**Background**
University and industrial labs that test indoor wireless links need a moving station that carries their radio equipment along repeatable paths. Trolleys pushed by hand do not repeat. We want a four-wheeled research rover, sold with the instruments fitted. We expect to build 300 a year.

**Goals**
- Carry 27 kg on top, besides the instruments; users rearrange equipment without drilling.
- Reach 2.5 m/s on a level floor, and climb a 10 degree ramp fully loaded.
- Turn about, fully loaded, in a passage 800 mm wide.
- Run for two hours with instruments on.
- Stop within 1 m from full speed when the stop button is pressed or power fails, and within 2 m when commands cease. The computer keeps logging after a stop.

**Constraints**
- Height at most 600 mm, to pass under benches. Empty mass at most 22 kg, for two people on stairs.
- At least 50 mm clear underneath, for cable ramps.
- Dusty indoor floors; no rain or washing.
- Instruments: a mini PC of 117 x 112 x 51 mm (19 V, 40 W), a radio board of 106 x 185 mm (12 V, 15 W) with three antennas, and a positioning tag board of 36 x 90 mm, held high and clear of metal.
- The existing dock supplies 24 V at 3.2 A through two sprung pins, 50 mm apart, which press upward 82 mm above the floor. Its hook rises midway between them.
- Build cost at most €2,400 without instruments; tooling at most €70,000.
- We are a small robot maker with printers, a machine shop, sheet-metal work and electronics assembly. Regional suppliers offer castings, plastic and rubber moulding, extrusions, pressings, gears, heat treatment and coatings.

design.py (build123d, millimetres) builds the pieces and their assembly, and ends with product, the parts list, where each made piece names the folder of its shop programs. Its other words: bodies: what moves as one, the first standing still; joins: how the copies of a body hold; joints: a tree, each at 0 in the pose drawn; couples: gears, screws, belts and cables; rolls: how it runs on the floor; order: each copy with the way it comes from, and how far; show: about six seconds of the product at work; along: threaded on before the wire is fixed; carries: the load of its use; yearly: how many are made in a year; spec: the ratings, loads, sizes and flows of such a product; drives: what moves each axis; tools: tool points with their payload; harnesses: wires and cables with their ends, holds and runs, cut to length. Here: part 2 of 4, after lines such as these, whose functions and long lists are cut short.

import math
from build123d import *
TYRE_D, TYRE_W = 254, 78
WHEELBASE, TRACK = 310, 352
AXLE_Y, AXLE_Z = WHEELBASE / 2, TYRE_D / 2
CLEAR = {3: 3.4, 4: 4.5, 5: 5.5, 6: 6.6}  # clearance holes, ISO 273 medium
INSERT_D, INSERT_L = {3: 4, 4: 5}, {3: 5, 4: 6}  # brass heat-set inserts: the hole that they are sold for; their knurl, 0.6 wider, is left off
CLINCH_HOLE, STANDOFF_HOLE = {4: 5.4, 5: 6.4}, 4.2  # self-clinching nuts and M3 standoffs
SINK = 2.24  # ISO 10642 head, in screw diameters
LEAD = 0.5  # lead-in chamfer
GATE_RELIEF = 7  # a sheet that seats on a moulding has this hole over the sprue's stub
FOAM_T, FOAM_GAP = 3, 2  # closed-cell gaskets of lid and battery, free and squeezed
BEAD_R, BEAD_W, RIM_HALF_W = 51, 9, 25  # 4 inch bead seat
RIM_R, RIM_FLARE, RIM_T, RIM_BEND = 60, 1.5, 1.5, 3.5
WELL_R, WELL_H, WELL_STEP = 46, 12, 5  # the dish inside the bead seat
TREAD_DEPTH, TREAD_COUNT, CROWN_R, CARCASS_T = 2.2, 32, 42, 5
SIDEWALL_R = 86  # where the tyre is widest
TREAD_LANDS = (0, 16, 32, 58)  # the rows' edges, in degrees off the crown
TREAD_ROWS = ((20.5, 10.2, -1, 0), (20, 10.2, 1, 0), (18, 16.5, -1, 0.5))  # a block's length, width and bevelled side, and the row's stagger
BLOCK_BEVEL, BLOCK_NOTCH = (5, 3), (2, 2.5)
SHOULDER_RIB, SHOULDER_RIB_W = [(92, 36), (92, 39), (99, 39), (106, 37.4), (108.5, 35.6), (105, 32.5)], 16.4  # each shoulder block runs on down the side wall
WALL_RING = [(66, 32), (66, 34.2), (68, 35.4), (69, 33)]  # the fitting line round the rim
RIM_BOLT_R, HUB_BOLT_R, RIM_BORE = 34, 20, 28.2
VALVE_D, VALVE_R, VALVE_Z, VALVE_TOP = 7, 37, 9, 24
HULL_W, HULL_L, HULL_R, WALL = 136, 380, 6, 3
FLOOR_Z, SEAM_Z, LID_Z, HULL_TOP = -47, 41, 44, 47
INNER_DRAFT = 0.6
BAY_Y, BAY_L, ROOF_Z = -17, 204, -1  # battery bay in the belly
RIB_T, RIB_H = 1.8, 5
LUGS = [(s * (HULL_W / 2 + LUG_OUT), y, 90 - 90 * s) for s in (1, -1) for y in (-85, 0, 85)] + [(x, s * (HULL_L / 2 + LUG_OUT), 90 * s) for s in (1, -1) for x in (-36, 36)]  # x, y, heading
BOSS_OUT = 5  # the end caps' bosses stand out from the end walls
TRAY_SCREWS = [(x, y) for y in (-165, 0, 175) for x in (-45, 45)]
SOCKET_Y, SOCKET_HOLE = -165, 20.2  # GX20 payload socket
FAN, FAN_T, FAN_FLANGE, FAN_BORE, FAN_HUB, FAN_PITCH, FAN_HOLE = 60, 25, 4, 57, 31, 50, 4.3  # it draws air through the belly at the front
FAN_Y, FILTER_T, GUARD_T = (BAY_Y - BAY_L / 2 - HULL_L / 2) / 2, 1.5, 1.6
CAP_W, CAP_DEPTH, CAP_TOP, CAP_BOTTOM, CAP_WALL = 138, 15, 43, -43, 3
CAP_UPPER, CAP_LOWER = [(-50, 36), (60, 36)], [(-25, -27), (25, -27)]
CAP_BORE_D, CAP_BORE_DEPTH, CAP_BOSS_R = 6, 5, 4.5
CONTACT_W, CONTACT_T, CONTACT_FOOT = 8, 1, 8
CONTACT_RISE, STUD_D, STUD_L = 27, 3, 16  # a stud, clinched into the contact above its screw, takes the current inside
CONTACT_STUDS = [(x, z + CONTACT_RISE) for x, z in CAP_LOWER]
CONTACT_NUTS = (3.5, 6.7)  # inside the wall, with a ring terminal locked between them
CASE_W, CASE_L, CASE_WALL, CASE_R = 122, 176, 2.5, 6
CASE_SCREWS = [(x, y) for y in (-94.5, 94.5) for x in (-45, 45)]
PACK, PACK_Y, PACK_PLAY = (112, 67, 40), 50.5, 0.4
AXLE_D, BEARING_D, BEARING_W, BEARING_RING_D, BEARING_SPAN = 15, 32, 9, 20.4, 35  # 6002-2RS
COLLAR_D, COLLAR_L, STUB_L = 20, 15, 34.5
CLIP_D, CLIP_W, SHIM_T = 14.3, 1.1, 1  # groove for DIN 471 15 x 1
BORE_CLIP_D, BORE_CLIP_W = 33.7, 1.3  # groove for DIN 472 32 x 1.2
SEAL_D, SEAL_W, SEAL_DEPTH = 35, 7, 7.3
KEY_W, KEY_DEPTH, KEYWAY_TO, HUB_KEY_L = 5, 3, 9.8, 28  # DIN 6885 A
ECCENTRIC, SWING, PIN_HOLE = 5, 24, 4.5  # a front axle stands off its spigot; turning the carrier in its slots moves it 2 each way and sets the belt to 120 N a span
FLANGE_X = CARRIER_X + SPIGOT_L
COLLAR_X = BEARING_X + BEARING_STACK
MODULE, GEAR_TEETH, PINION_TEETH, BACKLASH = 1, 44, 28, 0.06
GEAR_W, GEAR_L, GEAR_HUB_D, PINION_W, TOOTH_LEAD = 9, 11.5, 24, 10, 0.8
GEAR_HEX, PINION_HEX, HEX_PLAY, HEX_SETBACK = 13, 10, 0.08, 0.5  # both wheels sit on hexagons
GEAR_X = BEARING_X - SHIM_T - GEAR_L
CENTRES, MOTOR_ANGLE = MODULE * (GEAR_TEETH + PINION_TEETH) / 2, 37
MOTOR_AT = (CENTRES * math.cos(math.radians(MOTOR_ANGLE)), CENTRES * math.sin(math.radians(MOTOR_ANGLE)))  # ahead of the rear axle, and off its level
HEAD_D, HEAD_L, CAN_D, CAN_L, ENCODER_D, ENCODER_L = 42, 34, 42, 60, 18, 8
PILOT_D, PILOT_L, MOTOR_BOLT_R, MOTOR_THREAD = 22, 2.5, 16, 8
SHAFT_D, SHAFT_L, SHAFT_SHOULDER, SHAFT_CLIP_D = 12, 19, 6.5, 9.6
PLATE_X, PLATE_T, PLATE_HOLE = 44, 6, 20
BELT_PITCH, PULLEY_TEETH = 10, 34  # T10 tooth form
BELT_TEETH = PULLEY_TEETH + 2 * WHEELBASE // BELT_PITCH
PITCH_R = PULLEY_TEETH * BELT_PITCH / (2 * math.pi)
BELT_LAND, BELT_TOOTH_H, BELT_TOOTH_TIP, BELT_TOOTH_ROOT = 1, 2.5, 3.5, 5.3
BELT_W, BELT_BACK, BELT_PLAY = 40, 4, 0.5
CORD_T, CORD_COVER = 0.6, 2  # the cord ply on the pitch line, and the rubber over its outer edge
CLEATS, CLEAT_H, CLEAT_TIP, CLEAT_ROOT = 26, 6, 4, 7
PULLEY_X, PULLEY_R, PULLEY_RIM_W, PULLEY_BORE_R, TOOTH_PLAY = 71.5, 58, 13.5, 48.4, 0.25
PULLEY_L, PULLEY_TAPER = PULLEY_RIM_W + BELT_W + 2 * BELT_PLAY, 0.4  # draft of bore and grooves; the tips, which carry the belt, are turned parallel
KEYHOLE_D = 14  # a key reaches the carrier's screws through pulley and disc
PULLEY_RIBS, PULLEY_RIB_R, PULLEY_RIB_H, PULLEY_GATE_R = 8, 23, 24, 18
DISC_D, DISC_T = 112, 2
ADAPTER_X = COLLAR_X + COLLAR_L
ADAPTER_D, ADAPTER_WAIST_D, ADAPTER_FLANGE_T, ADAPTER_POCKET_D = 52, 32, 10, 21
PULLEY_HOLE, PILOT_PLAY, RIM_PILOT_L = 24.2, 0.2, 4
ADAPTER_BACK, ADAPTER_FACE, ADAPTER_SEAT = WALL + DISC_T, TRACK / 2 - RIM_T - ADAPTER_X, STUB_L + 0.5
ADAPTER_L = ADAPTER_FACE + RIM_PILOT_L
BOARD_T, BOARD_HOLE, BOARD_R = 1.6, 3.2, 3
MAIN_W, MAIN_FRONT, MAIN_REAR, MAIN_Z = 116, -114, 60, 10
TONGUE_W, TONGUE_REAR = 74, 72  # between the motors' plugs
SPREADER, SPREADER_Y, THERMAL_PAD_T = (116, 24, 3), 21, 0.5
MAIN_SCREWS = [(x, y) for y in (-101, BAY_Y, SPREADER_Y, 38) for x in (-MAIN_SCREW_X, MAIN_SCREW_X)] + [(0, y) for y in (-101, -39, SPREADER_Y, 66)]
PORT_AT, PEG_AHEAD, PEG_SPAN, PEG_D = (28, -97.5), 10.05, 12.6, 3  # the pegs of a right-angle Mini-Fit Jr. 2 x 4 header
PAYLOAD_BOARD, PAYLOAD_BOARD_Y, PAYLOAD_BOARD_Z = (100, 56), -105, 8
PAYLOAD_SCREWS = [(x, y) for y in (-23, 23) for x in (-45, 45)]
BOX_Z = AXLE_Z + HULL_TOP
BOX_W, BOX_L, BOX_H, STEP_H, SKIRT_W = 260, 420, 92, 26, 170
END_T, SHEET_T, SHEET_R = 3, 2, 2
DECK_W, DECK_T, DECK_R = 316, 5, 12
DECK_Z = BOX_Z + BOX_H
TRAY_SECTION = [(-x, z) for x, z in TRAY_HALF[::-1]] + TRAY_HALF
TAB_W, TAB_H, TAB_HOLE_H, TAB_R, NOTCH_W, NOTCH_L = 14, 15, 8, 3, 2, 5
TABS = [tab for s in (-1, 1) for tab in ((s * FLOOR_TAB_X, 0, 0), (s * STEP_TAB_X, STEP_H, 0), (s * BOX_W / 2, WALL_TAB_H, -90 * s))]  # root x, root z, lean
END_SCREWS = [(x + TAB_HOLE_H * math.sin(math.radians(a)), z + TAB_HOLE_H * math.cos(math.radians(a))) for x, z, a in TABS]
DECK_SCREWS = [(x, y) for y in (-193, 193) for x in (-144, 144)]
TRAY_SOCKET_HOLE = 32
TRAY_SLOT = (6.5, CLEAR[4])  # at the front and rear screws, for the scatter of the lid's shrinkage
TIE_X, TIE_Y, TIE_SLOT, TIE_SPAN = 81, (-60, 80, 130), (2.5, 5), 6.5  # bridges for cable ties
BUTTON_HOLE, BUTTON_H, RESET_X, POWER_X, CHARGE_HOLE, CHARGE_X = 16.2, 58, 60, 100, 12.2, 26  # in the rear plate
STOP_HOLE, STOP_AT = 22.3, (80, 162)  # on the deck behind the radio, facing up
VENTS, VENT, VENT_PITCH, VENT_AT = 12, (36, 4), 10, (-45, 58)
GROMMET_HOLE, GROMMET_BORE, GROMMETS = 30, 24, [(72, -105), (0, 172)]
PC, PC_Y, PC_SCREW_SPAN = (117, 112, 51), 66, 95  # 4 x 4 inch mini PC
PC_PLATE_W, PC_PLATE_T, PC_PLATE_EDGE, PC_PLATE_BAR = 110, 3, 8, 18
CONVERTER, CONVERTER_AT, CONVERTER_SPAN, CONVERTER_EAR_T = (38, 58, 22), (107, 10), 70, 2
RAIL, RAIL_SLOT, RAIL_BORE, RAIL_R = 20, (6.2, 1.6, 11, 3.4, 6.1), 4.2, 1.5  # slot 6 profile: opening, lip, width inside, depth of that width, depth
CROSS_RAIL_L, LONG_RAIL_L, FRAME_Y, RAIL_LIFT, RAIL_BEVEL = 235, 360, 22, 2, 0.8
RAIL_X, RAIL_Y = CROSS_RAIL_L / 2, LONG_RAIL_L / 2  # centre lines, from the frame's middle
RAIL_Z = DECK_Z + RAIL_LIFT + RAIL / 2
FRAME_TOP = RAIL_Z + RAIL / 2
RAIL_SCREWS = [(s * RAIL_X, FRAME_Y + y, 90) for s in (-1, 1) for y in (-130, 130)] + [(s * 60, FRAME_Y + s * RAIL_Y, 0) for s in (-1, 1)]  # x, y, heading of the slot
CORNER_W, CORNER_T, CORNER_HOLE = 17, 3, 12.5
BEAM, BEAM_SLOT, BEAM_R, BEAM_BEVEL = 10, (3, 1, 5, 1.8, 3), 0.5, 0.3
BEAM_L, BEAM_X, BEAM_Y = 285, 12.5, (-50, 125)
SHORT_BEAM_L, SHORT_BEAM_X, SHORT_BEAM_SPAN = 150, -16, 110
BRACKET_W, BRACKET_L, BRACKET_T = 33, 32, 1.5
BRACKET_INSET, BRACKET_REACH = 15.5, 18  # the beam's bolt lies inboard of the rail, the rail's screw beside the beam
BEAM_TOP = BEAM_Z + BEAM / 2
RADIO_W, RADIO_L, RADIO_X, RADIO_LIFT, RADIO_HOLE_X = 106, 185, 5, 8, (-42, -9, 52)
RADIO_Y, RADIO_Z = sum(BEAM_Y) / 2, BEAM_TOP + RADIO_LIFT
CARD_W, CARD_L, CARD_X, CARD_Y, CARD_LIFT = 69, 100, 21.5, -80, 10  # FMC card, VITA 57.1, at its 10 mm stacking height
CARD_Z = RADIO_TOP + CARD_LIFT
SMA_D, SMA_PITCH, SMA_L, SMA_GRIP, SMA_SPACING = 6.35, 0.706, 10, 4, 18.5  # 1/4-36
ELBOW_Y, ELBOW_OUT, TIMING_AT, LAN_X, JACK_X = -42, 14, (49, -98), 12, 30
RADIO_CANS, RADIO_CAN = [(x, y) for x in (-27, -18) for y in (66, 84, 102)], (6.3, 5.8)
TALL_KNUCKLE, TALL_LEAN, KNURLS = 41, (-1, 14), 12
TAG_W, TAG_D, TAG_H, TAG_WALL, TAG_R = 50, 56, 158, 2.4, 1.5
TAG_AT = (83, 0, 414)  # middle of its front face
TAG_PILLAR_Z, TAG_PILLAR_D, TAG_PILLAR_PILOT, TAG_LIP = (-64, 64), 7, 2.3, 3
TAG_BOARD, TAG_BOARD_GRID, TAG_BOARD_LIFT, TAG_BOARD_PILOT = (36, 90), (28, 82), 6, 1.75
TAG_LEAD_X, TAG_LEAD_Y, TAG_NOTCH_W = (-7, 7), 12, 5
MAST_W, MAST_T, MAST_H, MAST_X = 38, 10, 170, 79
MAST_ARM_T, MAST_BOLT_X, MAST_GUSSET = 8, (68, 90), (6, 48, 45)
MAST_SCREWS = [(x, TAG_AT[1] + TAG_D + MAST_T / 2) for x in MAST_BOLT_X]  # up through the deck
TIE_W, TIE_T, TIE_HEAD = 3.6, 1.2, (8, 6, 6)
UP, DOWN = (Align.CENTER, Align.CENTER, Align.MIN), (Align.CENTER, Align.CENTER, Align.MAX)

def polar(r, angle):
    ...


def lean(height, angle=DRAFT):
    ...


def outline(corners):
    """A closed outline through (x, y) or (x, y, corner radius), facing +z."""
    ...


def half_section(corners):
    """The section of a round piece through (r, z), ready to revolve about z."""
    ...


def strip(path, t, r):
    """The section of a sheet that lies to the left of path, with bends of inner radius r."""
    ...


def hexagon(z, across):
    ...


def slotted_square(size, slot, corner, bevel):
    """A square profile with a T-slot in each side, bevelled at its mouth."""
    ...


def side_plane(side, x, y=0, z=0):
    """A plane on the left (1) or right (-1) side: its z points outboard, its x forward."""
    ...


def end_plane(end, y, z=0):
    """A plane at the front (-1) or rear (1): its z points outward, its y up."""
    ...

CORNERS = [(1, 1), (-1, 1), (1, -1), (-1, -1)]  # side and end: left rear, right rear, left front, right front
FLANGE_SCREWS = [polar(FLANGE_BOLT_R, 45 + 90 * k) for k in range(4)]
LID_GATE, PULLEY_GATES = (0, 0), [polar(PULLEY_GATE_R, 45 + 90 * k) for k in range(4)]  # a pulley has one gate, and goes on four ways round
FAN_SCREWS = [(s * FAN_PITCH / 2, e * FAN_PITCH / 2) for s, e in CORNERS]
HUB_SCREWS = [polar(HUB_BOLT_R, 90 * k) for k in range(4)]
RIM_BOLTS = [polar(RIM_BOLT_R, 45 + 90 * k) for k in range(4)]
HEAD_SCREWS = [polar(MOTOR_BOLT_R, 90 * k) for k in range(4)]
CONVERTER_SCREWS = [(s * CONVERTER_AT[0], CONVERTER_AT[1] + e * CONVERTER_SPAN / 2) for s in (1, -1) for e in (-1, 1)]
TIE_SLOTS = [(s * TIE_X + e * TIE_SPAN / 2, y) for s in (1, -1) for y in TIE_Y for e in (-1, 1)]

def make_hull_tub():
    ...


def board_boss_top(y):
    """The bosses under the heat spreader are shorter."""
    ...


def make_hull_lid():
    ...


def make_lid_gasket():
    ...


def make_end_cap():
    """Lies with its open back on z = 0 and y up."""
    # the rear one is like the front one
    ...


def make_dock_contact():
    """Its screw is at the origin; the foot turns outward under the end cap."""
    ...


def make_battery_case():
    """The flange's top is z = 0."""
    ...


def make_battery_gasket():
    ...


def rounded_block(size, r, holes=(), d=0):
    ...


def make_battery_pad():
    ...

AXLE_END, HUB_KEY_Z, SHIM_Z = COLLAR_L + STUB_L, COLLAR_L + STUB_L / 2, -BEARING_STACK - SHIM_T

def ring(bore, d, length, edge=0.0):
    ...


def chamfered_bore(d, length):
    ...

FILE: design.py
# ---- Belt drive and wheels


def make_pulley(stock=(0, 0)):
    """A cup round the bearing carrier; its plain rim guides the belt on the hull's side. stock lies on both ends of the tips as moulded."""
    tip, web, shoulder = PITCH_R - BELT_LAND, PULLEY_L - WALL, PULLEY_RIM_W - WALL
    skirt = PULLEY_R - WALL

    def groove(z, play):
        floor, flank = tip - BELT_TOOTH_H - play, (BELT_TOOTH_ROOT - BELT_TOOTH_TIP) / 2
        half = [(floor, BELT_TOOTH_TIP / 2 + play), (floor + 2 * BELT_TOOTH_H, BELT_TOOTH_TIP / 2 + 2 * flank + play)]
        return Plane.XY.offset(z) * outline(half + [(x, -y) for x, y in half[::-1]])

    with BuildPart() as gap:
        loft([groove(PULLEY_RIM_W, TOOTH_PLAY), groove(PULLEY_L, TOOTH_PLAY + PULLEY_TAPER)], ruled=True)
    with BuildPart() as rib:
        with BuildSketch(Plane.XY.offset(web)):
            Rectangle(2 * PULLEY_R, RIB_T + 0.2)
        extrude(amount=-PULLEY_RIB_H, taper=INNER_DRAFT)
        extrude(half_section([(PULLEY_RIB_R, web), (PULLEY_BORE_R + 0.5, web), (PULLEY_BORE_R + 0.5, web - PULLEY_RIB_H)]), RIB_T, both=True, mode=Mode.INTERSECT)
    with BuildPart() as pulley:
        revolve(half_section([(skirt, 0), (PULLEY_R, 0), (PULLEY_R - lean(PULLEY_RIM_W), PULLEY_RIM_W, 2), (tip + stock[0], PULLEY_RIM_W), (tip + stock[1], PULLEY_L), (PULLEY_HOLE / 2, PULLEY_L),
                              (PULLEY_HOLE / 2, web), (PULLEY_BORE_R - PULLEY_TAPER, web), (PULLEY_BORE_R, shoulder, 2), (skirt - lean(shoulder), shoulder, 1)]), Axis.Z)
        with PolarLocations(0, PULLEY_TEETH):
            add(gap.part, mode=Mode.SUBTRACT)
        with PolarLocations(0, PULLEY_RIBS, 180 / PULLEY_RIBS):
            add(rib.part)
        with Locations(HUB_SCREWS):
            Hole(CLEAR[5] / 2)
        with Locations(FLANGE_SCREWS):
            Hole(KEYHOLE_D / 2)
    return pulley.part


def belt_point(s, h):
    """The point s along the pitch line, from where its first straight begins, and h outside it."""
    half = BELT_TEETH * BELT_PITCH / 2
    way, s = (1 if s % (2 * half) < half else -1), s % half
    turn = max(s - WHEELBASE, 0) / PITCH_R
    return way * (min(s, WHEELBASE) - AXLE_Y + (PITCH_R + h) * math.sin(turn)), way * (PITCH_R + h) * math.cos(turn)


def belt_lug(s, foot, foot_w, top, top_w):
    stretch = (Vector(belt_point(s + 0.5, foot)) - Vector(belt_point(s - 0.5, foot))).length
    return outline([belt_point(s + e * w / 2 / stretch, h) for e, w, h in ((-1, foot_w, foot), (1, foot_w, foot), (1, top_w, top), (-1, top_w, top))])


def belt_cord():
    """An endless aramid ply, which carries the pull and keeps the pitch."""
    with BuildPart() as cord:
        with BuildSketch():
            SlotCenterToCenter(WHEELBASE, 2 * PITCH_R + CORD_T)
            SlotCenterToCenter(WHEELBASE, 2 * PITCH_R - CORD_T, mode=Mode.SUBTRACT)
        extrude(amount=BELT_W - CORD_COVER)
    return cord.part


def make_belt():
    cleat_pitch, nose = BELT_TEETH * BELT_PITCH / CLEATS, WHEELBASE + PULLEY_TEETH * BELT_PITCH / 4
    teeth = [belt_lug((k + 0.5) * BELT_PITCH, 0.2 - BELT_LAND, BELT_TOOTH_ROOT, -BELT_LAND - BELT_TOOTH_H, BELT_TOOTH_TIP) for k in range(BELT_TEETH)]
    cleats = [belt_lug(nose + (k + 0.5) * cleat_pitch, BELT_BACK - 0.2, CLEAT_ROOT, BELT_BACK + CLEAT_H, CLEAT_TIP) for k in range(CLEATS)]
    with BuildPart() as belt:
        with BuildSketch():
            SlotCenterToCenter(WHEELBASE, 2 * (PITCH_R + BELT_BACK))
            SlotCenterToCenter(WHEELBASE, 2 * (PITCH_R - BELT_LAND), mode=Mode.SUBTRACT)
            add(teeth + cleats)
        extrude(amount=BELT_W)
        add(belt_cord(), mode=Mode.SUBTRACT)
    return belt.part


def make_belt_disc():
    """Guides the belt on the tyre's side."""
    with BuildPart() as disc:
        with BuildSketch():
            Circle(DISC_D / 2)
            Circle(PULLEY_HOLE / 2, mode=Mode.SUBTRACT)
            with Locations(HUB_SCREWS):
                Circle(CLEAR[5] / 2, mode=Mode.SUBTRACT)
            with Locations(FLANGE_SCREWS):
                Circle(KEYHOLE_D / 2, mode=Mode.SUBTRACT)
            with Locations(PULLEY_GATES):
                Circle(GATE_RELIEF / 2, mode=Mode.SUBTRACT)
        extrude(amount=DISC_T)
    return disc.part


PULLEY_PILOT_R, RIM_PILOT_R = (PULLEY_HOLE - PILOT_PLAY) / 2, (RIM_BORE - PILOT_PLAY) / 2
ADAPTER_INNER = [(PULLEY_PILOT_R - LEAD, 0), (PULLEY_PILOT_R, LEAD), (PULLEY_PILOT_R, ADAPTER_BACK), (ADAPTER_D / 2 - LEAD, ADAPTER_BACK), (ADAPTER_D / 2, ADAPTER_BACK + LEAD)]
ADAPTER_OUTER = [(RIM_PILOT_R - LEAD, ADAPTER_L), (RIM_PILOT_R, ADAPTER_L - LEAD), (RIM_PILOT_R, ADAPTER_FACE), (ADAPTER_D / 2 - LEAD, ADAPTER_FACE), (ADAPTER_D / 2, ADAPTER_FACE - LEAD)]
ADAPTER_WAIST = (ADAPTER_BACK + ADAPTER_FLANGE_T, ADAPTER_FACE - ADAPTER_FLANGE_T)


def make_wheel_adapter():
    waist = [(ADAPTER_D / 2, ADAPTER_WAIST[0]), (ADAPTER_WAIST_D / 2, ADAPTER_WAIST[0]), (ADAPTER_WAIST_D / 2, ADAPTER_WAIST[1]), (ADAPTER_D / 2, ADAPTER_WAIST[1])]
    pocket = [(ADAPTER_POCKET_D / 2, ADAPTER_L), (ADAPTER_POCKET_D / 2, ADAPTER_SEAT), (0, ADAPTER_SEAT), (0, 0)]
    with BuildPart() as adapter:
        revolve(half_section(ADAPTER_INNER + waist + ADAPTER_OUTER[::-1] + pocket), Axis.Z)
        revolve(chamfered_bore(AXLE_D, ADAPTER_SEAT), Axis.Z, mode=Mode.SUBTRACT)
        Box(KEYWAY_TO, KEY_W, ADAPTER_SEAT, align=(Align.MIN, Align.CENTER, Align.MIN), mode=Mode.SUBTRACT)
        for z, thread in ((ADAPTER_BACK, 5), (ADAPTER_WAIST[1], 6)):
            with Locations([(x, y, z) for x, y in HUB_SCREWS]):
                Cylinder(thread / 2, ADAPTER_FLANGE_T, align=UP, mode=Mode.SUBTRACT)
    return adapter.part


RIM_PATH = [(RIM_BORE / 2, 0), (WELL_R, 0), (WELL_R + 1, WELL_H), (BEAD_R, WELL_H + WELL_STEP), (BEAD_R, RIM_HALF_W), (RIM_R, RIM_HALF_W + RIM_FLARE)]  # the tyre's side


def make_rim_half():
    with BuildPart() as rim:
        revolve(Plane.XZ * strip(RIM_PATH, RIM_T, RIM_BEND), Axis.Z)
        with Locations(HUB_SCREWS + RIM_BOLTS):
            Hole(CLEAR[6] / 2)
        with Locations(Plane.YZ.offset(VALVE_R)), Locations((0, VALVE_Z)):
            Cylinder(VALVE_D / 2 + 0.5, RIM_R - VALVE_R, align=UP, mode=Mode.SUBTRACT)
    return rim.part


CROWN_AT = TYRE_D / 2 - TREAD_DEPTH - CROWN_R


def tyre_section(inset, bead_r, foot):
    """Crown and side walls, inset from the carcass's outside; foot leads from the bead to the side wall."""
    r, z = polar(CROWN_R - inset, TREAD_LANDS[-1])
    with BuildSketch(Plane.XZ) as section:
        with BuildLine():
            if inset:
                ThreePointArc((CROWN_AT + r, z), (CROWN_AT + CROWN_R - inset, 0), (CROWN_AT + r, -z))
            for s in (1, -1):
                if not inset:  # one land under each row of blocks
                    Polyline([Vector(CROWN_AT, 0) + Vector(polar(CROWN_R, s * a)) for a in TREAD_LANDS])
                ThreePointArc((CROWN_AT + r, s * z), (SIDEWALL_R, s * (TYRE_W / 2 - inset)), (foot[-1][0], s * foot[-1][1]))
                Polyline((bead_r, 0), *[(a, s * b) for a, b in foot])
        make_face()
    return section.sketch


def make_tyre():
    bead_in, step = RIM_HALF_W - BEAD_W, 360 / TREAD_COUNT
    with BuildPart() as envelope:
        Torus(CROWN_AT, CROWN_R + TREAD_DEPTH, rotation=(0, 0, 180))
    blocks = []
    for side in (1, -1):
        for start, end, (length, width, bevelled, stagger) in zip(TREAD_LANDS, TREAD_LANDS[1:], TREAD_ROWS):
            u, v = length / 2, side * bevelled * width / 2
            cut_u, cut_v = u - BLOCK_BEVEL[0], v - math.copysign(BLOCK_BEVEL[1], v)
            edge = [(u, -v), (u, cut_v), (cut_u, v), (BLOCK_NOTCH[0] / 2, v), (BLOCK_NOTCH[0] / 2, v - math.copysign(BLOCK_NOTCH[1], v))]
            out = polar(1, side * (start + end) / 2)
            seat = Plane((CROWN_AT, 0, 0), x_dir=(0, 1, 0), z_dir=(out[0], 0, out[1])).offset(CROWN_R - 2)
            with BuildPart() as block:
                extrude(seat * outline(edge + [(-a, b) for a, b in edge[::-1]]), 3 * TREAD_DEPTH)
                add(envelope.part, mode=Mode.INTERSECT)
                if end == TREAD_LANDS[-1]:
                    extrude(half_section([(r, side * z) for r, z in SHOULDER_RIB]), SHOULDER_RIB_W / 2, both=True)
            blocks += [Rot(0, 0, (k + (stagger + side / 4) % 1) * step) * block.part for k in (-1, 0, 1)]
    with BuildPart() as wedge:
        revolve(half_section([(WELL_R, -TYRE_W), (TYRE_D, -TYRE_W), (TYRE_D, TYRE_W), (WELL_R, TYRE_W)]), Axis.Z, step)
    with BuildPart() as sector:  # one pitch of the tread
        revolve(tyre_section(0, BEAD_R, [(BEAD_R, RIM_HALF_W - 2), (BEAD_R + 2, RIM_HALF_W + 0.3), (RIM_R + 0.5, RIM_HALF_W + RIM_FLARE)]), Axis.Z, step)
        revolve(tyre_section(CARCASS_T, WELL_R, [(WELL_R, bead_in), (RIM_R - 2, bead_in)]), Axis.Z, step, mode=Mode.SUBTRACT)
        for side in (1, -1):
            revolve(half_section([(r, side * z) for r, z in WALL_RING]), Axis.Z, step)
        add(blocks)
        add(wedge.part, mode=Mode.INTERSECT)
    skin = [f for f in sector.faces() if f.geom_type != GeomType.PLANE or abs(f.center().dot(f.normal_at())) > 0.001]
    return Solid(Shell([f.rotate(Axis.Z, k * step) for k in range(TREAD_COUNT) for f in skin]))


def make_inner_tube():
    bead_in, skin = RIM_HALF_W - BEAD_W, 1.5
    with BuildPart() as tube:
        revolve(tyre_section(CARCASS_T + 0.2, BEAD_R, [(BEAD_R, bead_in - 0.2), (RIM_R - 1.8, bead_in - 0.2)]), Axis.Z)
        with BuildLine(Plane.XZ):
            FilletPolyline((BEAD_R + 1, VALVE_Z), (VALVE_R, VALVE_Z), (VALVE_R, VALVE_TOP), radius=5)
        with BuildSketch(Plane.XY.offset(VALVE_TOP)):
            with Locations((VALVE_R, 0)):
                Circle(VALVE_D / 2)
        sweep()
        revolve(tyre_section(CARCASS_T + skin, BEAD_R + skin, [(BEAD_R + skin, bead_in - skin), (RIM_R - 1, bead_in - skin)]), Axis.Z, mode=Mode.SUBTRACT)
    return tube.part


# ---- Boards


def make_main_board():
    half = [(MAIN_W / 2, MAIN_FRONT), (MAIN_W / 2, MAIN_REAR), (TONGUE_W / 2, MAIN_REAR), (TONGUE_W / 2, TONGUE_REAR)]
    with BuildPart() as board:
        with BuildSketch():
            add(outline([(s * x, y, BOARD_R) for s in (1, -1) for x, y in half[::s]]))
            with Locations(MAIN_SCREWS):
                Circle(BOARD_HOLE / 2, mode=Mode.SUBTRACT)
            with Locations((PORT_AT[0], PORT_AT[1] - PEG_AHEAD)), GridLocations(PEG_SPAN, 0, 2, 1):
                Circle(PEG_D / 2, mode=Mode.SUBTRACT)
        extrude(amount=BOARD_T)
    return board.part


SPREADER_HOLES = [(x, 0) for x, y in MAIN_SCREWS if y == SPREADER_Y]


def make_heat_spreader():
    return rounded_block(SPREADER, BOARD_R, SPREADER_HOLES, CLEAR[3])


def make_payload_board():
    return rounded_block((*PAYLOAD_BOARD, BOARD_T), BOARD_R, PAYLOAD_SCREWS, BOARD_HOLE)


# ---- Payload box

FLOOR_HOLES = [(0, SOCKET_Y, TRAY_SOCKET_HOLE), (*LID_GATE, GATE_RELIEF)] + [(x, y, CLEAR[4]) for x, y in TRAY_SCREWS if y == 0] + [(x, PAYLOAD_BOARD_Y + y, STANDOFF_HOLE) for x, y in PAYLOAD_SCREWS]
FLOOR_SLOTS = [(x, y) for x, y in TRAY_SCREWS if y != 0]
STEP_HOLES = [(x, y, CLINCH_HOLE[4]) for x, y in CONVERTER_SCREWS]
LEDGE_HOLES = [(x, y, CLINCH_HOLE[5]) for x, y in DECK_SCREWS]


def make_box_tray():
    """Floor, the steps over the belts, side walls and the deck's ledges in one sheet, with tabs for the end plates."""
    roots = [Rot(0, 0, turn) * Location((x, BOX_L / 2, z), (0, a, 0)) for turn in (0, 180) for x, z, a in TABS]
    with BuildPart() as notch:
        with BuildSketch(Plane.XY.offset(-SHEET_T)):
            Rectangle(TAB_W + NOTCH_W, 2 * (NOTCH_L - NOTCH_W / 2))
            with GridLocations(TAB_W + NOTCH_W, 0, 2, 1):
                SlotOverall(2 * NOTCH_L, NOTCH_W, rotation=90)
        extrude(amount=3 * SHEET_T)
    with BuildPart() as tab:
        extrude(Plane.YZ * strip([(-NOTCH_L, 0), (0, 0), (0, TAB_H)], SHEET_T, SHEET_R), TAB_W / 2, both=True)
        fillet(tab.edges().filter_by(Axis.Y).group_by(Axis.Z)[-1], TAB_R)
        with Locations(Plane.XZ), Locations((0, TAB_HOLE_H)):
            Hole(CLINCH_HOLE[4] / 2)
    with BuildPart() as tray:
        extrude(Plane.XZ * strip(TRAY_SECTION, SHEET_T, SHEET_R), BOX_L / 2, both=True)
        corners = tray.edges().filter_by(Axis.Z).group_by(Axis.X)
        fillet(corners[0] + corners[-1], DECK_R)
        with Locations(roots):
            add(notch.part, mode=Mode.SUBTRACT)
            add(tab.part)
        with BuildSketch():
            for x, y, d in FLOOR_HOLES + STEP_HOLES + LEDGE_HOLES:
                with Locations((x, y)):
                    Circle(d / 2)
            with Locations(TIE_SLOTS):
                SlotOverall(*TIE_SLOT[::-1], rotation=90)
            with Locations(FLOOR_SLOTS):
                SlotOverall(*TRAY_SLOT, rotation=90)
        extrude(amount=BOX_H, mode=Mode.SUBTRACT)
    return tray.part


def make_front_plate():
    half = [(SKIRT_W / 2, 0, 2), (SKIRT_W / 2, STEP_H, 1), (BOX_W / 2, STEP_H, 2), (BOX_W / 2, BOX_H, 1)]
    with BuildPart() as plate:
        extrude(outline(half + [(-x, z, r) for x, z, r in half[::-1]]), END_T)
        with Locations(END_SCREWS):
            Hole(CLEAR[4] / 2 + 0.25)  # wider, as the tabs lie across several bends
    return plate.part


def make_rear_plate():
    """Seen from behind, so that its x runs against the rover's."""
    with BuildPart() as plate:
        add(make_front_plate())
        with BuildSketch():
            with Locations((-RESET_X, BUTTON_H), (-POWER_X, BUTTON_H)):
                Circle(BUTTON_HOLE / 2)
            with Locations((-CHARGE_X, BUTTON_H)):
                Circle(CHARGE_HOLE / 2)
            with Locations((-VENT_AT[0], VENT_AT[1])), GridLocations(VENT_PITCH, 0, VENTS, 1):
                SlotOverall(*VENT, rotation=90)
        extrude(amount=END_T, mode=Mode.SUBTRACT)
    return plate.part


def make_deck():
    with BuildPart() as deck:
        with BuildSketch():
            RectangleRounded(DECK_W, BOX_L + 2 * END_T, DECK_R)
            with GridLocations(0, BOX_L + 2 * END_T - 0.4, 1, 2):  # the end plates lie flush in these
                Rectangle(BOX_W + 0.6, 2 * END_T, mode=Mode.SUBTRACT)
            with Locations(GROMMETS):
                Circle(GROMMET_HOLE / 2, mode=Mode.SUBTRACT)
            with Locations(STOP_AT):
                Circle(STOP_HOLE / 2, mode=Mode.SUBTRACT)
            with Locations([(x, y) for x, y, _ in RAIL_SCREWS]):
                Circle(CLEAR[4] / 2, mode=Mode.SUBTRACT)
            with Locations(MAST_SCREWS):
                Circle(CLEAR[3] / 2, mode=Mode.SUBTRACT)
            with Locations(DECK_SCREWS[:2]):
                Circle(CLEAR[5] / 2, mode=Mode.SUBTRACT)
        extrude(amount=DECK_T)
        with Locations([(x, y, DECK_T) for x, y in DECK_SCREWS[2:]]):
            CounterSinkHole(CLEAR[5] / 2, SINK * 5 / 2, counter_sink_angle=90)
    return deck.part


PC_SCREWS = [(s * PC_SCREW_SPAN / 2, 0) for s in (-1, 1)]


def make_pc_plate():
    """The PC's middle is the origin."""
    screws = [(x, y - PC_Y) for x, y in TRAY_SCREWS[2:]]
    front, rear = screws[0][1] - PC_PLATE_EDGE, screws[-1][1] + PC_PLATE_EDGE
    with BuildPart() as plate:
        with BuildSketch():
            with Locations((0, (front + rear) / 2)):
                RectangleRounded(PC_PLATE_W, rear - front, 6)
                RectangleRounded(PC_PLATE_W - 2 * PC_PLATE_BAR, rear - front - 2 * PC_PLATE_BAR, 6, mode=Mode.SUBTRACT)
            with Locations(screws):
                Circle(CLEAR[4] / 2, mode=Mode.SUBTRACT)
        extrude(amount=PC_PLATE_T)
        with Locations([Location((x, y, 0), (180, 0, 0)) for x, y in PC_SCREWS]):
            CounterSinkHole(CLEAR[3] / 2, SINK * 3 / 2, counter_sink_angle=90)
    return plate.part


# ---- Frame


def rail(length):
    with BuildPart() as part:
        extrude(Plane.YZ * slotted_square(RAIL, RAIL_SLOT, RAIL_R, RAIL_BEVEL), length / 2, both=True)
        with Locations(Plane.YZ):
            Hole(RAIL_BORE / 2)
    return part.part


def make_long_rail():
    return rail(LONG_RAIL_L)


def make_cross_rail():
    return rail(CROSS_RAIL_L)


def beam(length):
    with BuildPart() as part:
        extrude(Plane.YZ * slotted_square(BEAM, BEAM_SLOT, BEAM_R, BEAM_BEVEL), length / 2, both=True)
    return part.part


def make_beam():
    return beam(BEAM_L)


def make_short_beam():
    return beam(SHORT_BEAM_L)


def make_beam_bracket():
    """The origin lies on the rail's centre line under the beam; turned over, it serves the other side."""
    with BuildPart() as bracket:
        with BuildSketch():
            with Locations((RAIL / 2, BEAM / 2)):
                RectangleRounded(BRACKET_W, BRACKET_L, 3, align=Align.MAX)
            with Locations((-BRACKET_INSET, 0)):
                Circle(CLEAR[3] / 2, mode=Mode.SUBTRACT)
            with Locations((0, -BRACKET_REACH)):
                Circle(CLEAR[4] / 2, mode=Mode.SUBTRACT)
        extrude(amount=BRACKET_T)
    return bracket.part


# ---- Tag; case and cover have their origin in the middle of the front face, with y toward the back

TAG_FRONT = Plane((0, 0, 0), x_dir=(1, 0, 0), z_dir=(0, 1, 0))
TAG_BOARD_SCREWS = [(s * TAG_BOARD_GRID[0] / 2, e * TAG_BOARD_GRID[1] / 2) for s in (-1, 1) for e in (-1, 1)]
TAG_PILLARS = [(0, z) for z in TAG_PILLAR_Z]


def make_tag_case():
    with BuildPart() as case:
        with BuildSketch(TAG_FRONT.offset(TAG_WALL)):
            RectangleRounded(TAG_W, TAG_H, TAG_R)
        extrude(amount=TAG_D - TAG_WALL)
        with BuildSketch(TAG_FRONT):
            Rectangle(TAG_W - 2 * TAG_WALL, TAG_H - 2 * TAG_WALL)
        extrude(amount=TAG_D - TAG_WALL, mode=Mode.SUBTRACT)
        with BuildSketch(Plane.XY.offset(-TAG_H / 2)):  # the leads leave through these
            with Locations([(x, 0) for x in TAG_LEAD_X]):
                SlotCenterToCenter(2 * TAG_LEAD_Y, TAG_NOTCH_W, rotation=90)
        extrude(amount=TAG_WALL, mode=Mode.SUBTRACT)
        with Locations(TAG_FRONT), Locations(TAG_PILLARS):
            Hole(CLEAR[3] / 2)
    return case.part


def make_tag_cover():
    lip_w, lip_h = TAG_W - 2 * TAG_WALL - 0.5, TAG_H - 2 * TAG_WALL - 0.5
    with BuildPart() as cover:
        with BuildSketch(TAG_FRONT):
            RectangleRounded(TAG_W, TAG_H, TAG_R)
        extrude(amount=TAG_WALL)
        with BuildSketch(TAG_FRONT.offset(TAG_WALL)):
            RectangleRounded(lip_w, lip_h, 1)
            Rectangle(lip_w - 4, lip_h - 4, mode=Mode.SUBTRACT)
        extrude(amount=TAG_LIP)
        with Locations(TAG_FRONT.offset(TAG_D - TAG_WALL)), Locations(TAG_PILLARS):
            Cylinder(TAG_PILLAR_D / 2, TAG_D - 2 * TAG_WALL, align=DOWN)
            Hole(TAG_PILLAR_PILOT / 2, 9)
        with Locations(TAG_FRONT.offset(TAG_WALL + TAG_BOARD_LIFT)), Locations(TAG_BOARD_SCREWS):
            Cylinder(3, TAG_BOARD_LIFT, align=DOWN)
            Hole(TAG_BOARD_PILOT / 2, TAG_BOARD_LIFT)
    return cover.part


MAST_REACH = BEAM_Y[1] - TAG_AT[1] - TAG_D  # from its face to its bolts


def make_tag_post():
    """It stands on the deck, and an arm reaches back to the beam. The origin is on the face that the tag is tied to, level with the beam's top."""
    toe, arm, sole, (gusset_t, gusset_l, gusset_h) = MAST_REACH + BEAM / 2 + 2, MAST_ARM_T, DECK_Z - BEAM_TOP, MAST_GUSSET
    with BuildPart() as post:
        extrude(Plane.YZ * outline([(0, sole), (MAST_T, sole), (MAST_T, 0, 4), (toe, 0), (toe, arm), (MAST_T, arm, 4), (MAST_T, MAST_H), (0, MAST_H)]), MAST_W / 2, both=True)
        extrude(Plane.YZ.offset(-MAST_W / 2) * outline([(MAST_T, arm), (MAST_T + gusset_l, arm), (MAST_T, arm + gusset_h)]), gusset_t)
        with Locations([(x - MAST_X, MAST_REACH) for x in MAST_BOLT_X]):
            Hole(CLEAR[3] / 2)
        with Locations([(x - MAST_X, MAST_T / 2, sole) for x in MAST_BOLT_X]):
            Hole(TAG_PILLAR_PILOT / 2, 10)
        with Locations(Plane.XZ), Locations((TAG_AT[0] - MAST_X, TAG_AT[2] + TAG_PILLAR_Z[0] - BEAM_TOP)):
            Hole(CAP_BORE_D / 2, MAST_T)  # the head of the tag's lower screw sits here and sets its height
    return post.part


# ---- Standard parts


def shank(d, length):
    return [(0, -length), (0.4 * d, -length), (d / 2, 0.1 * d - length)]


def cap_screw(d, length):
    """ISO 4762"""
    head, key = {3: (5.5, 2.5), 4: (7, 3), 6: (10, 5)}[d]
    with BuildPart() as screw:
        revolve(half_section(shank(d, length) + [(d / 2, 0), (head / 2, 0), (head / 2, 0.9 * d), (head / 2 - 0.1 * d, d), (0, d)]), Axis.Z)
        extrude(hexagon(d, key), -0.55 * d, mode=Mode.SUBTRACT)
    return screw.part

def button_screw(d, length):
    """ISO 7380"""
    head, key, high = 1.9 * d, {3: 2, 4: 2.5, 5: 3}[d], 0.55 * d
    with BuildPart() as screw:
        revolve(half_section(shank(d, length) + [(d / 2, 0), (head / 2, 0), (head / 2, 0.15 * high), (0.36 * head, high, 0.6 * d), (0, high)]), Axis.Z)
        extrude(hexagon(high, key), -0.6 * high, mode=Mode.SUBTRACT)
    return screw.part


def flat_screw(d, length):
    """ISO 10642"""
    with BuildPart() as screw:
        revolve(half_section(shank(d, length) + [(d / 2, (1 - SINK) * d / 2), (SINK * d / 2, 0), (0, 0)]), Axis.Z)
        extrude(hexagon(0, {3: 2, 5: 3}[d]), -0.4 * d, mode=Mode.SUBTRACT)
    return screw.part


def hex_bolt(length):
    """ISO 4017 M6"""
    with BuildPart() as bolt:
        revolve(half_section(shank(6, length) + [(3, 0), (0, 0)]), Axis.Z)
        extrude(hexagon(0, 10), 4)
    return bolt.part


def tapping_screw(d, length):
    with BuildPart() as screw:
        revolve(half_section([(0, -length), (0.1 * d, -length), (d / 2, 0.8 * d - length), (d / 2, 0), (0.95 * d, 0), (0.95 * d, 0.8 * d, 0.4 * d), (0, 0.8 * d)]), Axis.Z)
        with Locations((0, 0, 0.8 * d)), PolarLocations(0, 2, angular_range=180):
            Box(d, 0.2 * d, 0.8 * d, mode=Mode.SUBTRACT)
    return screw.part


def hex_nut(d, across, high):
    with BuildPart() as nut:
        extrude(hexagon(0, across), high)
        Hole(d / 2)
    return nut.part


def revolved(corners):
    with BuildPart() as part:
        revolve(half_section(corners), Axis.Z)
    return part.part


def lock_nut():
    """ISO 7040 M6"""
    with BuildPart() as nut:
        extrude(hexagon(0, 10), 5.2)
        with Locations((0, 0, 5.2)):
            Cone(4.7, 4, 1.8, align=UP)
        Hole(3)
    return nut.part


def insert(d):
    return revolved([(d / 2, 0), (d / 2, -INSERT_L[d]), (INSERT_D[d] / 2, -INSERT_L[d]), (INSERT_D[d] / 2, 0)])


def clinch_nut(d):
    neck, body = CLINCH_HOLE[d] / 2, {4: 7.9, 5: 8.7}[d] / 2
    return revolved([(d / 2, -0.9), (neck, -0.9), (neck, 0), (body, 0), (body, 2), (d / 2, 2)])


def clinch_stud():
    return revolved([(r, -z) for r, z in shank(STUD_D, STUD_L)] + [(STUD_D / 2, 0), (0, 0)])


def hammer_nut(d):
    """Its shoulders bear on the slot's lips at z = 0; the slot runs along x."""
    with BuildPart() as nut:
        half = [(2.9, 1.3), (2.9, 0), (5, 0), (5, -2.1), (4, -3.1)]
        extrude(Plane.YZ * outline(half + [(-y, z) for y, z in half[::-1]]), 2.9, both=True)
        Hole(d / 2)
    return nut.part


def slot_bolt(length):
    """M3; its head fits the beam's slot, which runs along x."""
    with BuildPart() as bolt:
        half = [(2.4, 0), (2.4, 0.7), (1.6, 1.5)]
        extrude(Plane.YZ * outline(half + [(-y, z) for y, z in half[::-1]]), 2.9, both=True)
        revolve(half_section(shank(3, length) + [(1.5, 0), (0, 0)]), Axis.Z)
    return bolt.part


def card_standoff():
    with BuildPart() as standoff:
        extrude(hexagon(0, 5), CARD_LIFT)
        Cylinder(1.5, 5, align=DOWN)
        with Locations((0, 0, CARD_LIFT)):
            Hole(1.5, 6)
    return standoff.part


def ring_screw():
    """M5 x 10, with its ring folded flat round the head."""
    with BuildPart() as screw:
        revolve(half_section(shank(5, 10) + [(2.5, 0), (10.5, 0), (10.5, 1), (6, 1), (6, 4.5, 1.5), (0, 4.5)]), Axis.Z)
        with Locations((0, 0, 2.6)):
            Torus(9, 1.3)
            Box(1.4, 18, 1.4)
    return screw.part


def parallel_key(length):
    with BuildPart() as key:
        with BuildSketch():
            SlotOverall(length, KEY_W)
        extrude(amount=KEY_W)
    return key.part


def shaft_circlip(groove, back, lug):
    """DIN 471, 1 thick"""
    with BuildPart() as clip:
        with BuildSketch():
            with Locations((0, 0.2 * back)):
                Circle(groove / 2 + 0.8 * back)
            Rectangle(2.6 * lug, groove / 2 + lug, align=(Align.CENTER, Align.MAX))
            Circle(groove / 2 + lug, mode=Mode.INTERSECT)
            Circle(groove / 2, mode=Mode.SUBTRACT)
            Rectangle(0.7 * lug, groove, align=(Align.CENTER, Align.MAX), mode=Mode.SUBTRACT)
            with Locations([(s * 0.8 * lug, -groove / 2 - 0.3 * lug) for s in (-1, 1)]):
                Circle(0.8, mode=Mode.SUBTRACT)
        extrude(amount=1)
    return clip.part


def bore_circlip():
    """DIN 472 32 x 1.2"""
    with BuildPart() as clip:
        with BuildSketch():
            Circle(BORE_CLIP_D / 2)
            with Locations((0, -0.6)):
                Circle(BORE_CLIP_D / 2 - 2.6, mode=Mode.SUBTRACT)
            with Locations((-5.5, -12.8), (5.5, -12.8)):
                Circle(2.4)
                Circle(1.25, mode=Mode.SUBTRACT)
            Rectangle(6.6, BORE_CLIP_D, align=(Align.CENTER, Align.MAX), mode=Mode.SUBTRACT)
        extrude(amount=1.2)
    return clip.part


def shaft_seal():
    """Its air side is z = 0."""
    a, b = COLLAR_D / 2, SEAL_D / 2
    return revolved([(a + 1.5, 0), (b, 0), (b, SEAL_W - 0.7), (b - 0.5, SEAL_W), (b - 2, SEAL_W), (b - 2, 2), (a + 2.5, 2), (a + 2.5, 6.5), (a + 1.5, 6.5), (a, 5), (a + 1.5, 2)])


def grommet():
    a, b = GROMMET_BORE / 2, GROMMET_HOLE / 2
    return revolved([(a, -2, 1.5), (b + 3, -2, 1), (b + 3, 0), (b, 0), (b, DECK_T), (b + 3, DECK_T), (b + 3, DECK_T + 2, 1), (a, DECK_T + 2, 1.5)])


def corner_bracket():
    with BuildPart() as bracket:
        extrude(outline([(0, 0), (RAIL, 0), (RAIL, CORNER_T), (CORNER_T, RAIL), (0, RAIL)]), CORNER_W / 2, both=True)
        with Locations((CORNER_T, CORNER_T)):
            Box(RAIL, RAIL, CORNER_W - 4, align=(Align.MIN, Align.MIN, Align.CENTER), mode=Mode.SUBTRACT)
        with Locations(CORNER_SEATS):
            Hole(CLEAR[4] / 2, CORNER_T)
    return bracket.part


CORNER_SEATS = [Plane((CORNER_HOLE, CORNER_T, 0), (1, 0, 0), (0, 1, 0)).location, Plane((CORNER_T, CORNER_HOLE, 0), (0, 1, 0), (1, 0, 0)).location]


def tag_tie(across, back):
    """A cable tie drawn on the slant round tag and post; the origin is on the tag's front face."""
    x, post = TAG_W / 2, [MAST_X - TAG_AT[0] + s * MAST_W / 2 for s in (1, -1)]
    slant = Plane((0, TAG_D / 2, 0), z_dir=(-lean(1, across), -lean(1, back), 1))
    with BuildPart() as tie:
        with BuildSketch():
            loop = Polygon((-x, 0), (x, 0), (x, TAG_D), (post[0], TAG_D + MAST_T), (post[1], TAG_D + MAST_T), (-x, TAG_D), align=None)
            offset(amount=TIE_T)
            add(loop, mode=Mode.SUBTRACT)
        extrude(amount=TAG_D, both=True)
        with Locations(slant):
            Box(TAG_H, TAG_H, TIE_W, mode=Mode.INTERSECT)
        side = -1 if back > 0 else 1
        with Locations((side * (x + TIE_HEAD[0] / 2), TAG_D - TIE_HEAD[1] / 2, lean(side * x, across) + lean((TAG_D - TIE_HEAD[1]) / 2, back))):
            Box(*TIE_HEAD)
    return tie.part


# ---- Bought units


def planetary_head():
    with BuildPart() as head:
        Cylinder(HEAD_D / 2, HEAD_L, align=DOWN)
        Cylinder(PILOT_D / 2 - 0.02, PILOT_L, align=UP)
        chamfer([e for e in head.edges().filter_by(GeomType.CIRCLE) if e.radius > PILOT_D / 2], LEAD)
        Cylinder(SHAFT_D / 2 + 0.05, 2 * MOTOR_THREAD, mode=Mode.SUBTRACT)
        with Locations(HEAD_SCREWS):
            Hole(1.5, MOTOR_THREAD)
    return head.part


def motor_can():
    end = -HEAD_L - CAN_L
    return revolved([(0, -HEAD_L), (CAN_D / 2, -HEAD_L), (CAN_D / 2, end, 1.5), (ENCODER_D / 2, end), (ENCODER_D / 2, end - ENCODER_L, 1), (0, end - ENCODER_L)])


def output_shaft():
    """With its hexagon and its circlip groove."""
    r, groove = (PINION_HEX - HEX_PLAY) / 2, SHAFT_SHOULDER + PINION_W
    with BuildPart() as shaft:
        with Locations((0, 0, SHAFT_SHOULDER)):
            Cylinder(SHAFT_D / 2, SHAFT_SHOULDER + MOTOR_THREAD, align=DOWN)
        extrude(hexagon(SHAFT_SHOULDER, 2 * r), PINION_W)
        revolve(half_section([(0, groove), (SHAFT_CLIP_D / 2, groove), (SHAFT_CLIP_D / 2, groove + CLIP_W), (r, groove + CLIP_W), (r, SHAFT_L - LEAD), (r - LEAD, SHAFT_L), (0, SHAFT_L)]), Axis.Z)
    return shaft.part


def fan_frame():
    """Its inlet face is z = 0."""
    with BuildPart() as frame:
        with Locations((0, 0, 0), (0, 0, FAN_T - FAN_FLANGE)):
            add(rounded_block((FAN, FAN, FAN_FLANGE), 4, FAN_SCREWS, FAN_HOLE))
        Cylinder(FAN / 2 - 0.2, FAN_T, align=UP)
        Hole(FAN_BORE / 2)
        with Locations((0, 0, FAN_T)):
            Cylinder(FAN_HUB / 2, FAN_FLANGE - 1, align=DOWN)
            with PolarLocations(0, 2, 45, 180):
                Box(FAN, FAN_FLANGE, FAN_FLANGE - 1, align=DOWN)
    return frame.part


def fan_rotor():
    high = FAN_T - FAN_FLANGE
    with BuildPart() as rotor:
        with Locations((0, 0, 1 + high / 2)):
            Cylinder(FAN_HUB / 2, high)
            with PolarLocations(FAN_BORE / 3, 7):
                Box(FAN_BORE / 3, high, 1, rotation=(45, 0, 0))
            Cylinder(FAN_BORE / 2 - 1, FAN_T, mode=Mode.INTERSECT)
    return rotor.part


def fan_filter():
    with BuildPart() as screen:
        add(rounded_block((FAN, FAN, FILTER_T), 4, FAN_SCREWS, 5))
        with BuildSketch():
            with GridLocations(2.5, 0, 21, 1):
                Rectangle(1.8, FAN)
            Circle(FAN_BORE / 2 - 1, mode=Mode.INTERSECT)
        extrude(amount=FILTER_T, mode=Mode.SUBTRACT)
    return screen.part


def fan_guard():
    with BuildPart() as guard:
        with BuildSketch():
            for r in (27, 22, 17, 12):
                Circle(r)
                Circle(r - GUARD_T, mode=Mode.SUBTRACT)
            with PolarLocations(0, 2, 45, 180):
                Rectangle(math.hypot(FAN_PITCH, FAN_PITCH), GUARD_T)
            with Locations(FAN_SCREWS):
                Circle(2.5 + GUARD_T)
                Circle(2.5, mode=Mode.SUBTRACT)
        extrude(amount=GUARD_T)
    return guard.part


def payload_socket():
    """GX20: its flange bears on the panel's back at z = 0."""
    return revolved([(0, -8.5), (10, -8.5), (10, -2.5), (12, -2.5), (12, 0), (10, 0), (10, 13), (8.5, 13), (8.5, 1), (0, 1)])


def payload_plug():
    """GX20, in the socket's coordinates."""
    return revolved([(0, 1), (8.35, 1), (8.35, 13), (10, 13), (10, 5.5), (11.75, 5.5), (11.75, 17), (10.5, 17), (10.5, 34), (7, 38), (7, PLUG_TOP), (0, PLUG_TOP)])


PLUG_TOP, BUTTON_DEPTH, CHARGE_DEPTH = 46, 28, 14


def panel_button(d, head):
    """The panel's face is z = 0."""
    return revolved([(0, -BUTTON_DEPTH), (d / 2 - 1, -BUTTON_DEPTH), (d / 2 - 1, -12), (d / 2, -12), (d / 2, 0), *head])


def charge_socket():
    """For a 5.5 x 2.5 barrel plug; the panel's face is z = 0."""
    return revolved([(0, -CHARGE_DEPTH), (6, -CHARGE_DEPTH), (6, 0), (6.9, 0), (6.9, 2), (3.15, 2), (3.15, -8), (1.2, -8), (1.2, 0), (0, 0)])


STOP_HEAD = [(14.8, 0), (14.8, 11, 1.2), (9, 11), (9, 20), (20, 20, 1.5), (20, 39, 9), (0, 39)]
POWER_HEAD = [(9, 0), (9, 1), (8, 2), (6.2, 2), (6.2, 1.2), (5.8, 1.2), (5.8, 2.4), (0, 2.4)]
USB_MOUTH, RJ45_MOUTH = (12.5, 5.1), (11.9, 6.9)  # USB type A and 8P8C
PC_PORTS = {"serial": (-1, -20, 14, USB_MOUTH), "tag": (-1, 32, 14, USB_MOUTH), "power": (1, 44, 16, (8, 8)), "lan": (1, 4, 16, RJ45_MOUTH), "screen": (1, -26, 14, (15, 6))}  # end, x, height, size


def mini_pc():
    with BuildPart() as pc:
        add(rounded_block(PC, 10))
        chamfer(pc.edges().group_by(Axis.Z)[-1], 2)
        for end, x, z, (w, h) in PC_PORTS.values():
            with Locations((x, end * PC[1] / 2, z)):
                Box(w, 24, h, mode=Mode.SUBTRACT)
        with Locations((0, PC[1] / 2, 38)), GridLocations(12, 0, 6, 1):  # fan outlet
            Box(9, 6, 8, mode=Mode.SUBTRACT)
        with Locations(PC_SCREWS):
            Hole(1.5, 6)
    return pc.part


def converter():
    with BuildPart() as unit:
        add(rounded_block((CONVERTER[0] - 14, CONVERTER_SPAN + 10, CONVERTER_EAR_T), 5, [(0, e * CONVERTER_SPAN / 2) for e in (-1, 1)], CLEAR[4]))
        add(rounded_block(CONVERTER, 3))
        with Locations((0, 0, CONVERTER[2])), GridLocations(5, 0, 6, 1):  # fins
            Box(2.5, CONVERTER[1], 6, mode=Mode.SUBTRACT)
    return unit.part


def finned_sink():
    with BuildPart() as sink:
        Box(30, 30, 14, align=UP)
        with Locations((0, 0, 4)), GridLocations(4, 0, 7, 1):
            Box(2.5, 30, 10, align=UP, mode=Mode.SUBTRACT)
    return sink.part


def socket_strip():
    """2 x 15 at 2.54"""
    with BuildPart() as header:
        Box(5, 39, 4, align=UP)
        with Locations((0, 0, 4)), GridLocations(2.54, 2.54, 2, 15):
            Box(1, 1, 6, mode=Mode.SUBTRACT)
    return header.part


def capacitor():
    d, high = RADIO_CAN
    return revolved([(0, 0), (d / 2, 0), (d / 2, high, 0.5), (0, high)])


def tact_key():
    with BuildPart() as key:
        Box(6, 6, 3, align=UP)
        Cylinder(1.75, 4.3, align=UP)
    return key.part


def board_socket(size, mouth):
    """A socket that stands on a board and opens toward +y at y = 0."""
    with BuildPart() as socket:
        Box(*size, align=(Align.CENTER, Align.MAX, Align.MIN))
        with Locations((0, 0, size[2] / 2)):
            Box(mouth[0], 1.4 * size[1], mouth[1], mode=Mode.SUBTRACT)
    return socket.part


LAN_SOCKET, DC_SOCKET = (16, 21, 13.5), (9, 14, 11)


def sma_jack(body):
    """The barrel runs from the origin toward -y; body is "edge" (astride a board), "top" (on a board) or "elbow" (from a board's side)."""
    with BuildPart() as jack:
        with Locations(Plane.XZ):
            Cylinder(SMA_D / 2, SMA_L, align=UP)
        if body == "edge":
            Box(9.5, 8, 8)
            Box(9.5, 4, BOARD_T, align=(Align.CENTER, Align.MIN, Align.CENTER), mode=Mode.SUBTRACT)
        elif body == "top":
            with Locations((0, 0, -TIMING_H)):
                Box(8, 8, TIMING_H + 4, align=UP)
        else:
            Box(8, 8, 8)
            with Locations(Plane.YZ):
                Cylinder(3, ELBOW_OUT, align=UP)
    return jack.part


TIMING_H = 7


def antenna_base(reach, r):
    """Screws onto a jack at z = 0 and ends in the hinge at z = reach."""
    with BuildPart() as base:
        revolve(half_section([(SMA_D / 2, 0), (r - 1, 0), (r, 1), (r, reach / 2), (r - 1, reach / 2), (r - 1, reach), (0, reach), (0, SMA_GRIP), (SMA_D / 2, SMA_GRIP)]), Axis.Z)
        with PolarLocations(r, KNURLS, 180 / KNURLS):  # grip
            Box(0.8, 1, reach / 4, align=UP, mode=Mode.SUBTRACT)
    return base.part


def antenna(rod, reach, r):
    """Folded square at its hinge, which is the origin: the rod points up and the base toward +y."""
    with BuildPart() as part:
        revolve(half_section([(0, rod[0][1]), (*rod[0], 1.5), *[(*p, 60) for p in rod[1:-1]], (*rod[-1], 2.5), (0, rod[-1][1])]), Axis.Z)
        with Locations(Plane.XZ.offset(-reach)):
            add(antenna_base(reach, r))
    return part.part


# ---- Places

HULL, BOX = Pos(0, 0, AXLE_Z), Pos(0, 0, BOX_Z)
OVER = Rot(180, 0, 0)
WHEELS = [side_plane(side, 0, end * AXLE_Y, AXLE_Z).location for side, end in CORNERS]
REAR, FRONT = WHEELS[:2], WHEELS[2:]
IDLERS = [FRONT[0], FRONT[1] * Rot(0, 0, 180)]  # both spigots lie under their axles
PORTS = REAR + [Pos(0, 0, -ECCENTRIC) * w for w in FRONT]
FAN_SEAT = HULL * Pos(0, FAN_Y, FLOOR_Z + WALL)
BELTS = [side_plane(side, PULLEY_X + PULLEY_RIM_W + BELT_PLAY, 0, AXLE_Z).location for side in (1, -1)]
MOTORS = [w * Pos(*MOTOR_AT, PLATE_X) for w in REAR]
PINION_TURN = Rot(0, 0, 180 + 180 / PINION_TEETH + MOTOR_ANGLE * (1 + GEAR_TEETH / PINION_TEETH))
KEY_SEAT = Pos(AXLE_D / 2 - KEY_DEPTH, 0, COLLAR_X + HUB_KEY_Z) * Rot(0, 90, 0)
HULL_ENDS = [end_plane(end, HULL_L / 2, AXLE_Z).location for end in (-1, 1)]
BOX_ENDS = [end_plane(end, BOX_L / 2, BOX_Z).location for end in (-1, 1)]
CASE = HULL * Pos(0, BAY_Y, ROOF_Z - FOAM_GAP)
PACK_Z = AXLE_Z + FLOOR_Z + CASE_WALL
FRAME = Pos(0, FRAME_Y, RAIL_Z)
FRAME_CORNERS = [FRAME * Location((sx * (RAIL_X - RAIL / 2), sy * (RAIL_Y - RAIL / 2)), turn) for sx, sy, turn in ((-1, -1, 0), (1, -1, 90), (1, 1, 180), (-1, 1, 270))]
BRACKET_Z = FRAME_TOP + BRACKET_T / 2
BRACKETS = [Location((s * RAIL_X, y, BRACKET_Z), (0, 90 - 90 * s, 0)) for y in BEAM_Y for s in (1, -1)]
BRACKETS += [Location((SHORT_BEAM_X + s * SHORT_BEAM_SPAN / 2, FRAME_Y + RAIL_Y, BRACKET_Z), 90) for s in (1, -1)]
BRACKET_BOLTS, BRACKET_SCREWS = [[tuple((b * hole).position)[:2] for b in BRACKETS] for hole in (Pos(-BRACKET_INSET, 0), Pos(0, -BRACKET_REACH))]
RADIO_HOLES = [(x, y) for y in BEAM_Y for x in RADIO_HOLE_X]
CARD_HOLES = RADIO_HOLES[1:3]
SMA_Z = CARD_Z + BOARD_T / 2
ELBOW = Pos(RADIO_X - RADIO_W / 2 - ELBOW_OUT, ELBOW_Y, RADIO_Z + BOARD_T / 2)
TAG = Pos(*TAG_AT)
TAG_FACE = TAG * TAG_FRONT.location
LIP, BEAM_LIP = RAIL_SLOT[1], BEAM_SLOT[1]

if __name__ == "__main__":
    def at(piece, places):
        return [place * piece for place in places]

    def on(frames, points, z):
        return [frame * Pos(x, y, z) for frame in frames for x, y in points]

    def along(frames, z):
        return [frame * Pos(0, 0, z) for frame in frames]

    insert_m3, insert_m4, rim_half = insert(3), insert(4), make_rim_half()
    axle_ends = along(WHEELS, ADAPTER_X + ADAPTER_SEAT) + [p * OVER for p in along(REAR, GEAR_X)]
    assembly = Compound(children=[
        HULL * make_hull_tub(),  # Hull tub-1
        HULL * make_hull_lid(),  # Hull lid-1
        HULL * Pos(0, 0, LID_Z - FOAM_T) * make_lid_gasket(),  # Lid gasket-1
        *at(insert_m4, on(PORTS, FLANGE_SCREWS, FLANGE_X)),  # Insert M4
        *at(insert_m4, [p * OVER for p in on([CASE], CASE_SCREWS, FOAM_GAP)]),  # Insert M4
        *at(insert_m4, on([HULL], TRAY_SCREWS, HULL_TOP)),  # Insert M4
        *at(insert_m3, on(HULL_ENDS, CAP_UPPER + CAP_LOWER, BOSS_OUT)),  # Insert M3
        *at(insert_m3, [HULL * Pos(x, y, SEAM_Z) for x, y, _ in LUGS]),  # Insert M3
        *at(insert_m3, [HULL * Pos(x, y, board_boss_top(y)) for x, y in MAIN_SCREWS]),  # Insert M3
        *at(button_screw(3, 8), [HULL * Pos(x, y, LID_Z) for x, y, _ in LUGS]),  # Lid screw
        *at(make_end_cap(), HULL_ENDS),  # End cap
        *at(make_dock_contact(), on(HULL_ENDS[:1], CAP_LOWER, BOSS_OUT)),  # Dock contact
        *at(ring(3.2, 8, CONTACT_T), on(HULL_ENDS[1:], CAP_LOWER, BOSS_OUT)),  # Cap washer
        *at(cap_screw(3, 10), on(HULL_ENDS, CAP_UPPER + CAP_LOWER, CAP_DEPTH - CAP_BORE_DEPTH)),  # Cap screw
        *at(clinch_stud(), [p * OVER for p in on(HULL_ENDS[:1], CONTACT_STUDS, BOSS_OUT + CONTACT_T)]),  # Contact stud
        *at(hex_nut(3, 5.5, 2.4), [p * OVER for z in CONTACT_NUTS for p in on(HULL_ENDS[:1], CONTACT_STUDS, -z)]),  # Contact nut
        FAN_SEAT * fan_frame(),  # Fan frame-1
        FAN_SEAT * fan_rotor(),  # Fan rotor-1
        FAN_SEAT * Pos(0, 0, FAN_T) * fan_guard(),  # Fan guard-1
        FAN_SEAT * Pos(0, 0, -WALL - FILTER_T) * fan_filter(),  # Fan filter-1
        *at(tapping_screw(4.8, 13), on([FAN_SEAT], FAN_SCREWS, FAN_T + GUARD_T) + [p * OVER for p in on([FAN_SEAT], FAN_SCREWS, -WALL - FILTER_T)]),  # Fan screw
        CASE * make_battery_case(),  # Battery case-1
        CASE * make_battery_gasket(),  # Battery gasket-1
        *at(button_screw(4, 10), [p * OVER for p in on([CASE], CASE_SCREWS, -WALL)]),  # Battery screw
        *at(rounded_block(PACK, 5), [Pos(0, BAY_Y + e * PACK_Y, PACK_Z) for e in (-1, 1)]),  # Battery pack
        *at(make_battery_pad(), [Pos(0, BAY_Y + e * PACK_Y, PACK_Z + PACK[2]) for e in (-1, 1)]),  # Battery pad
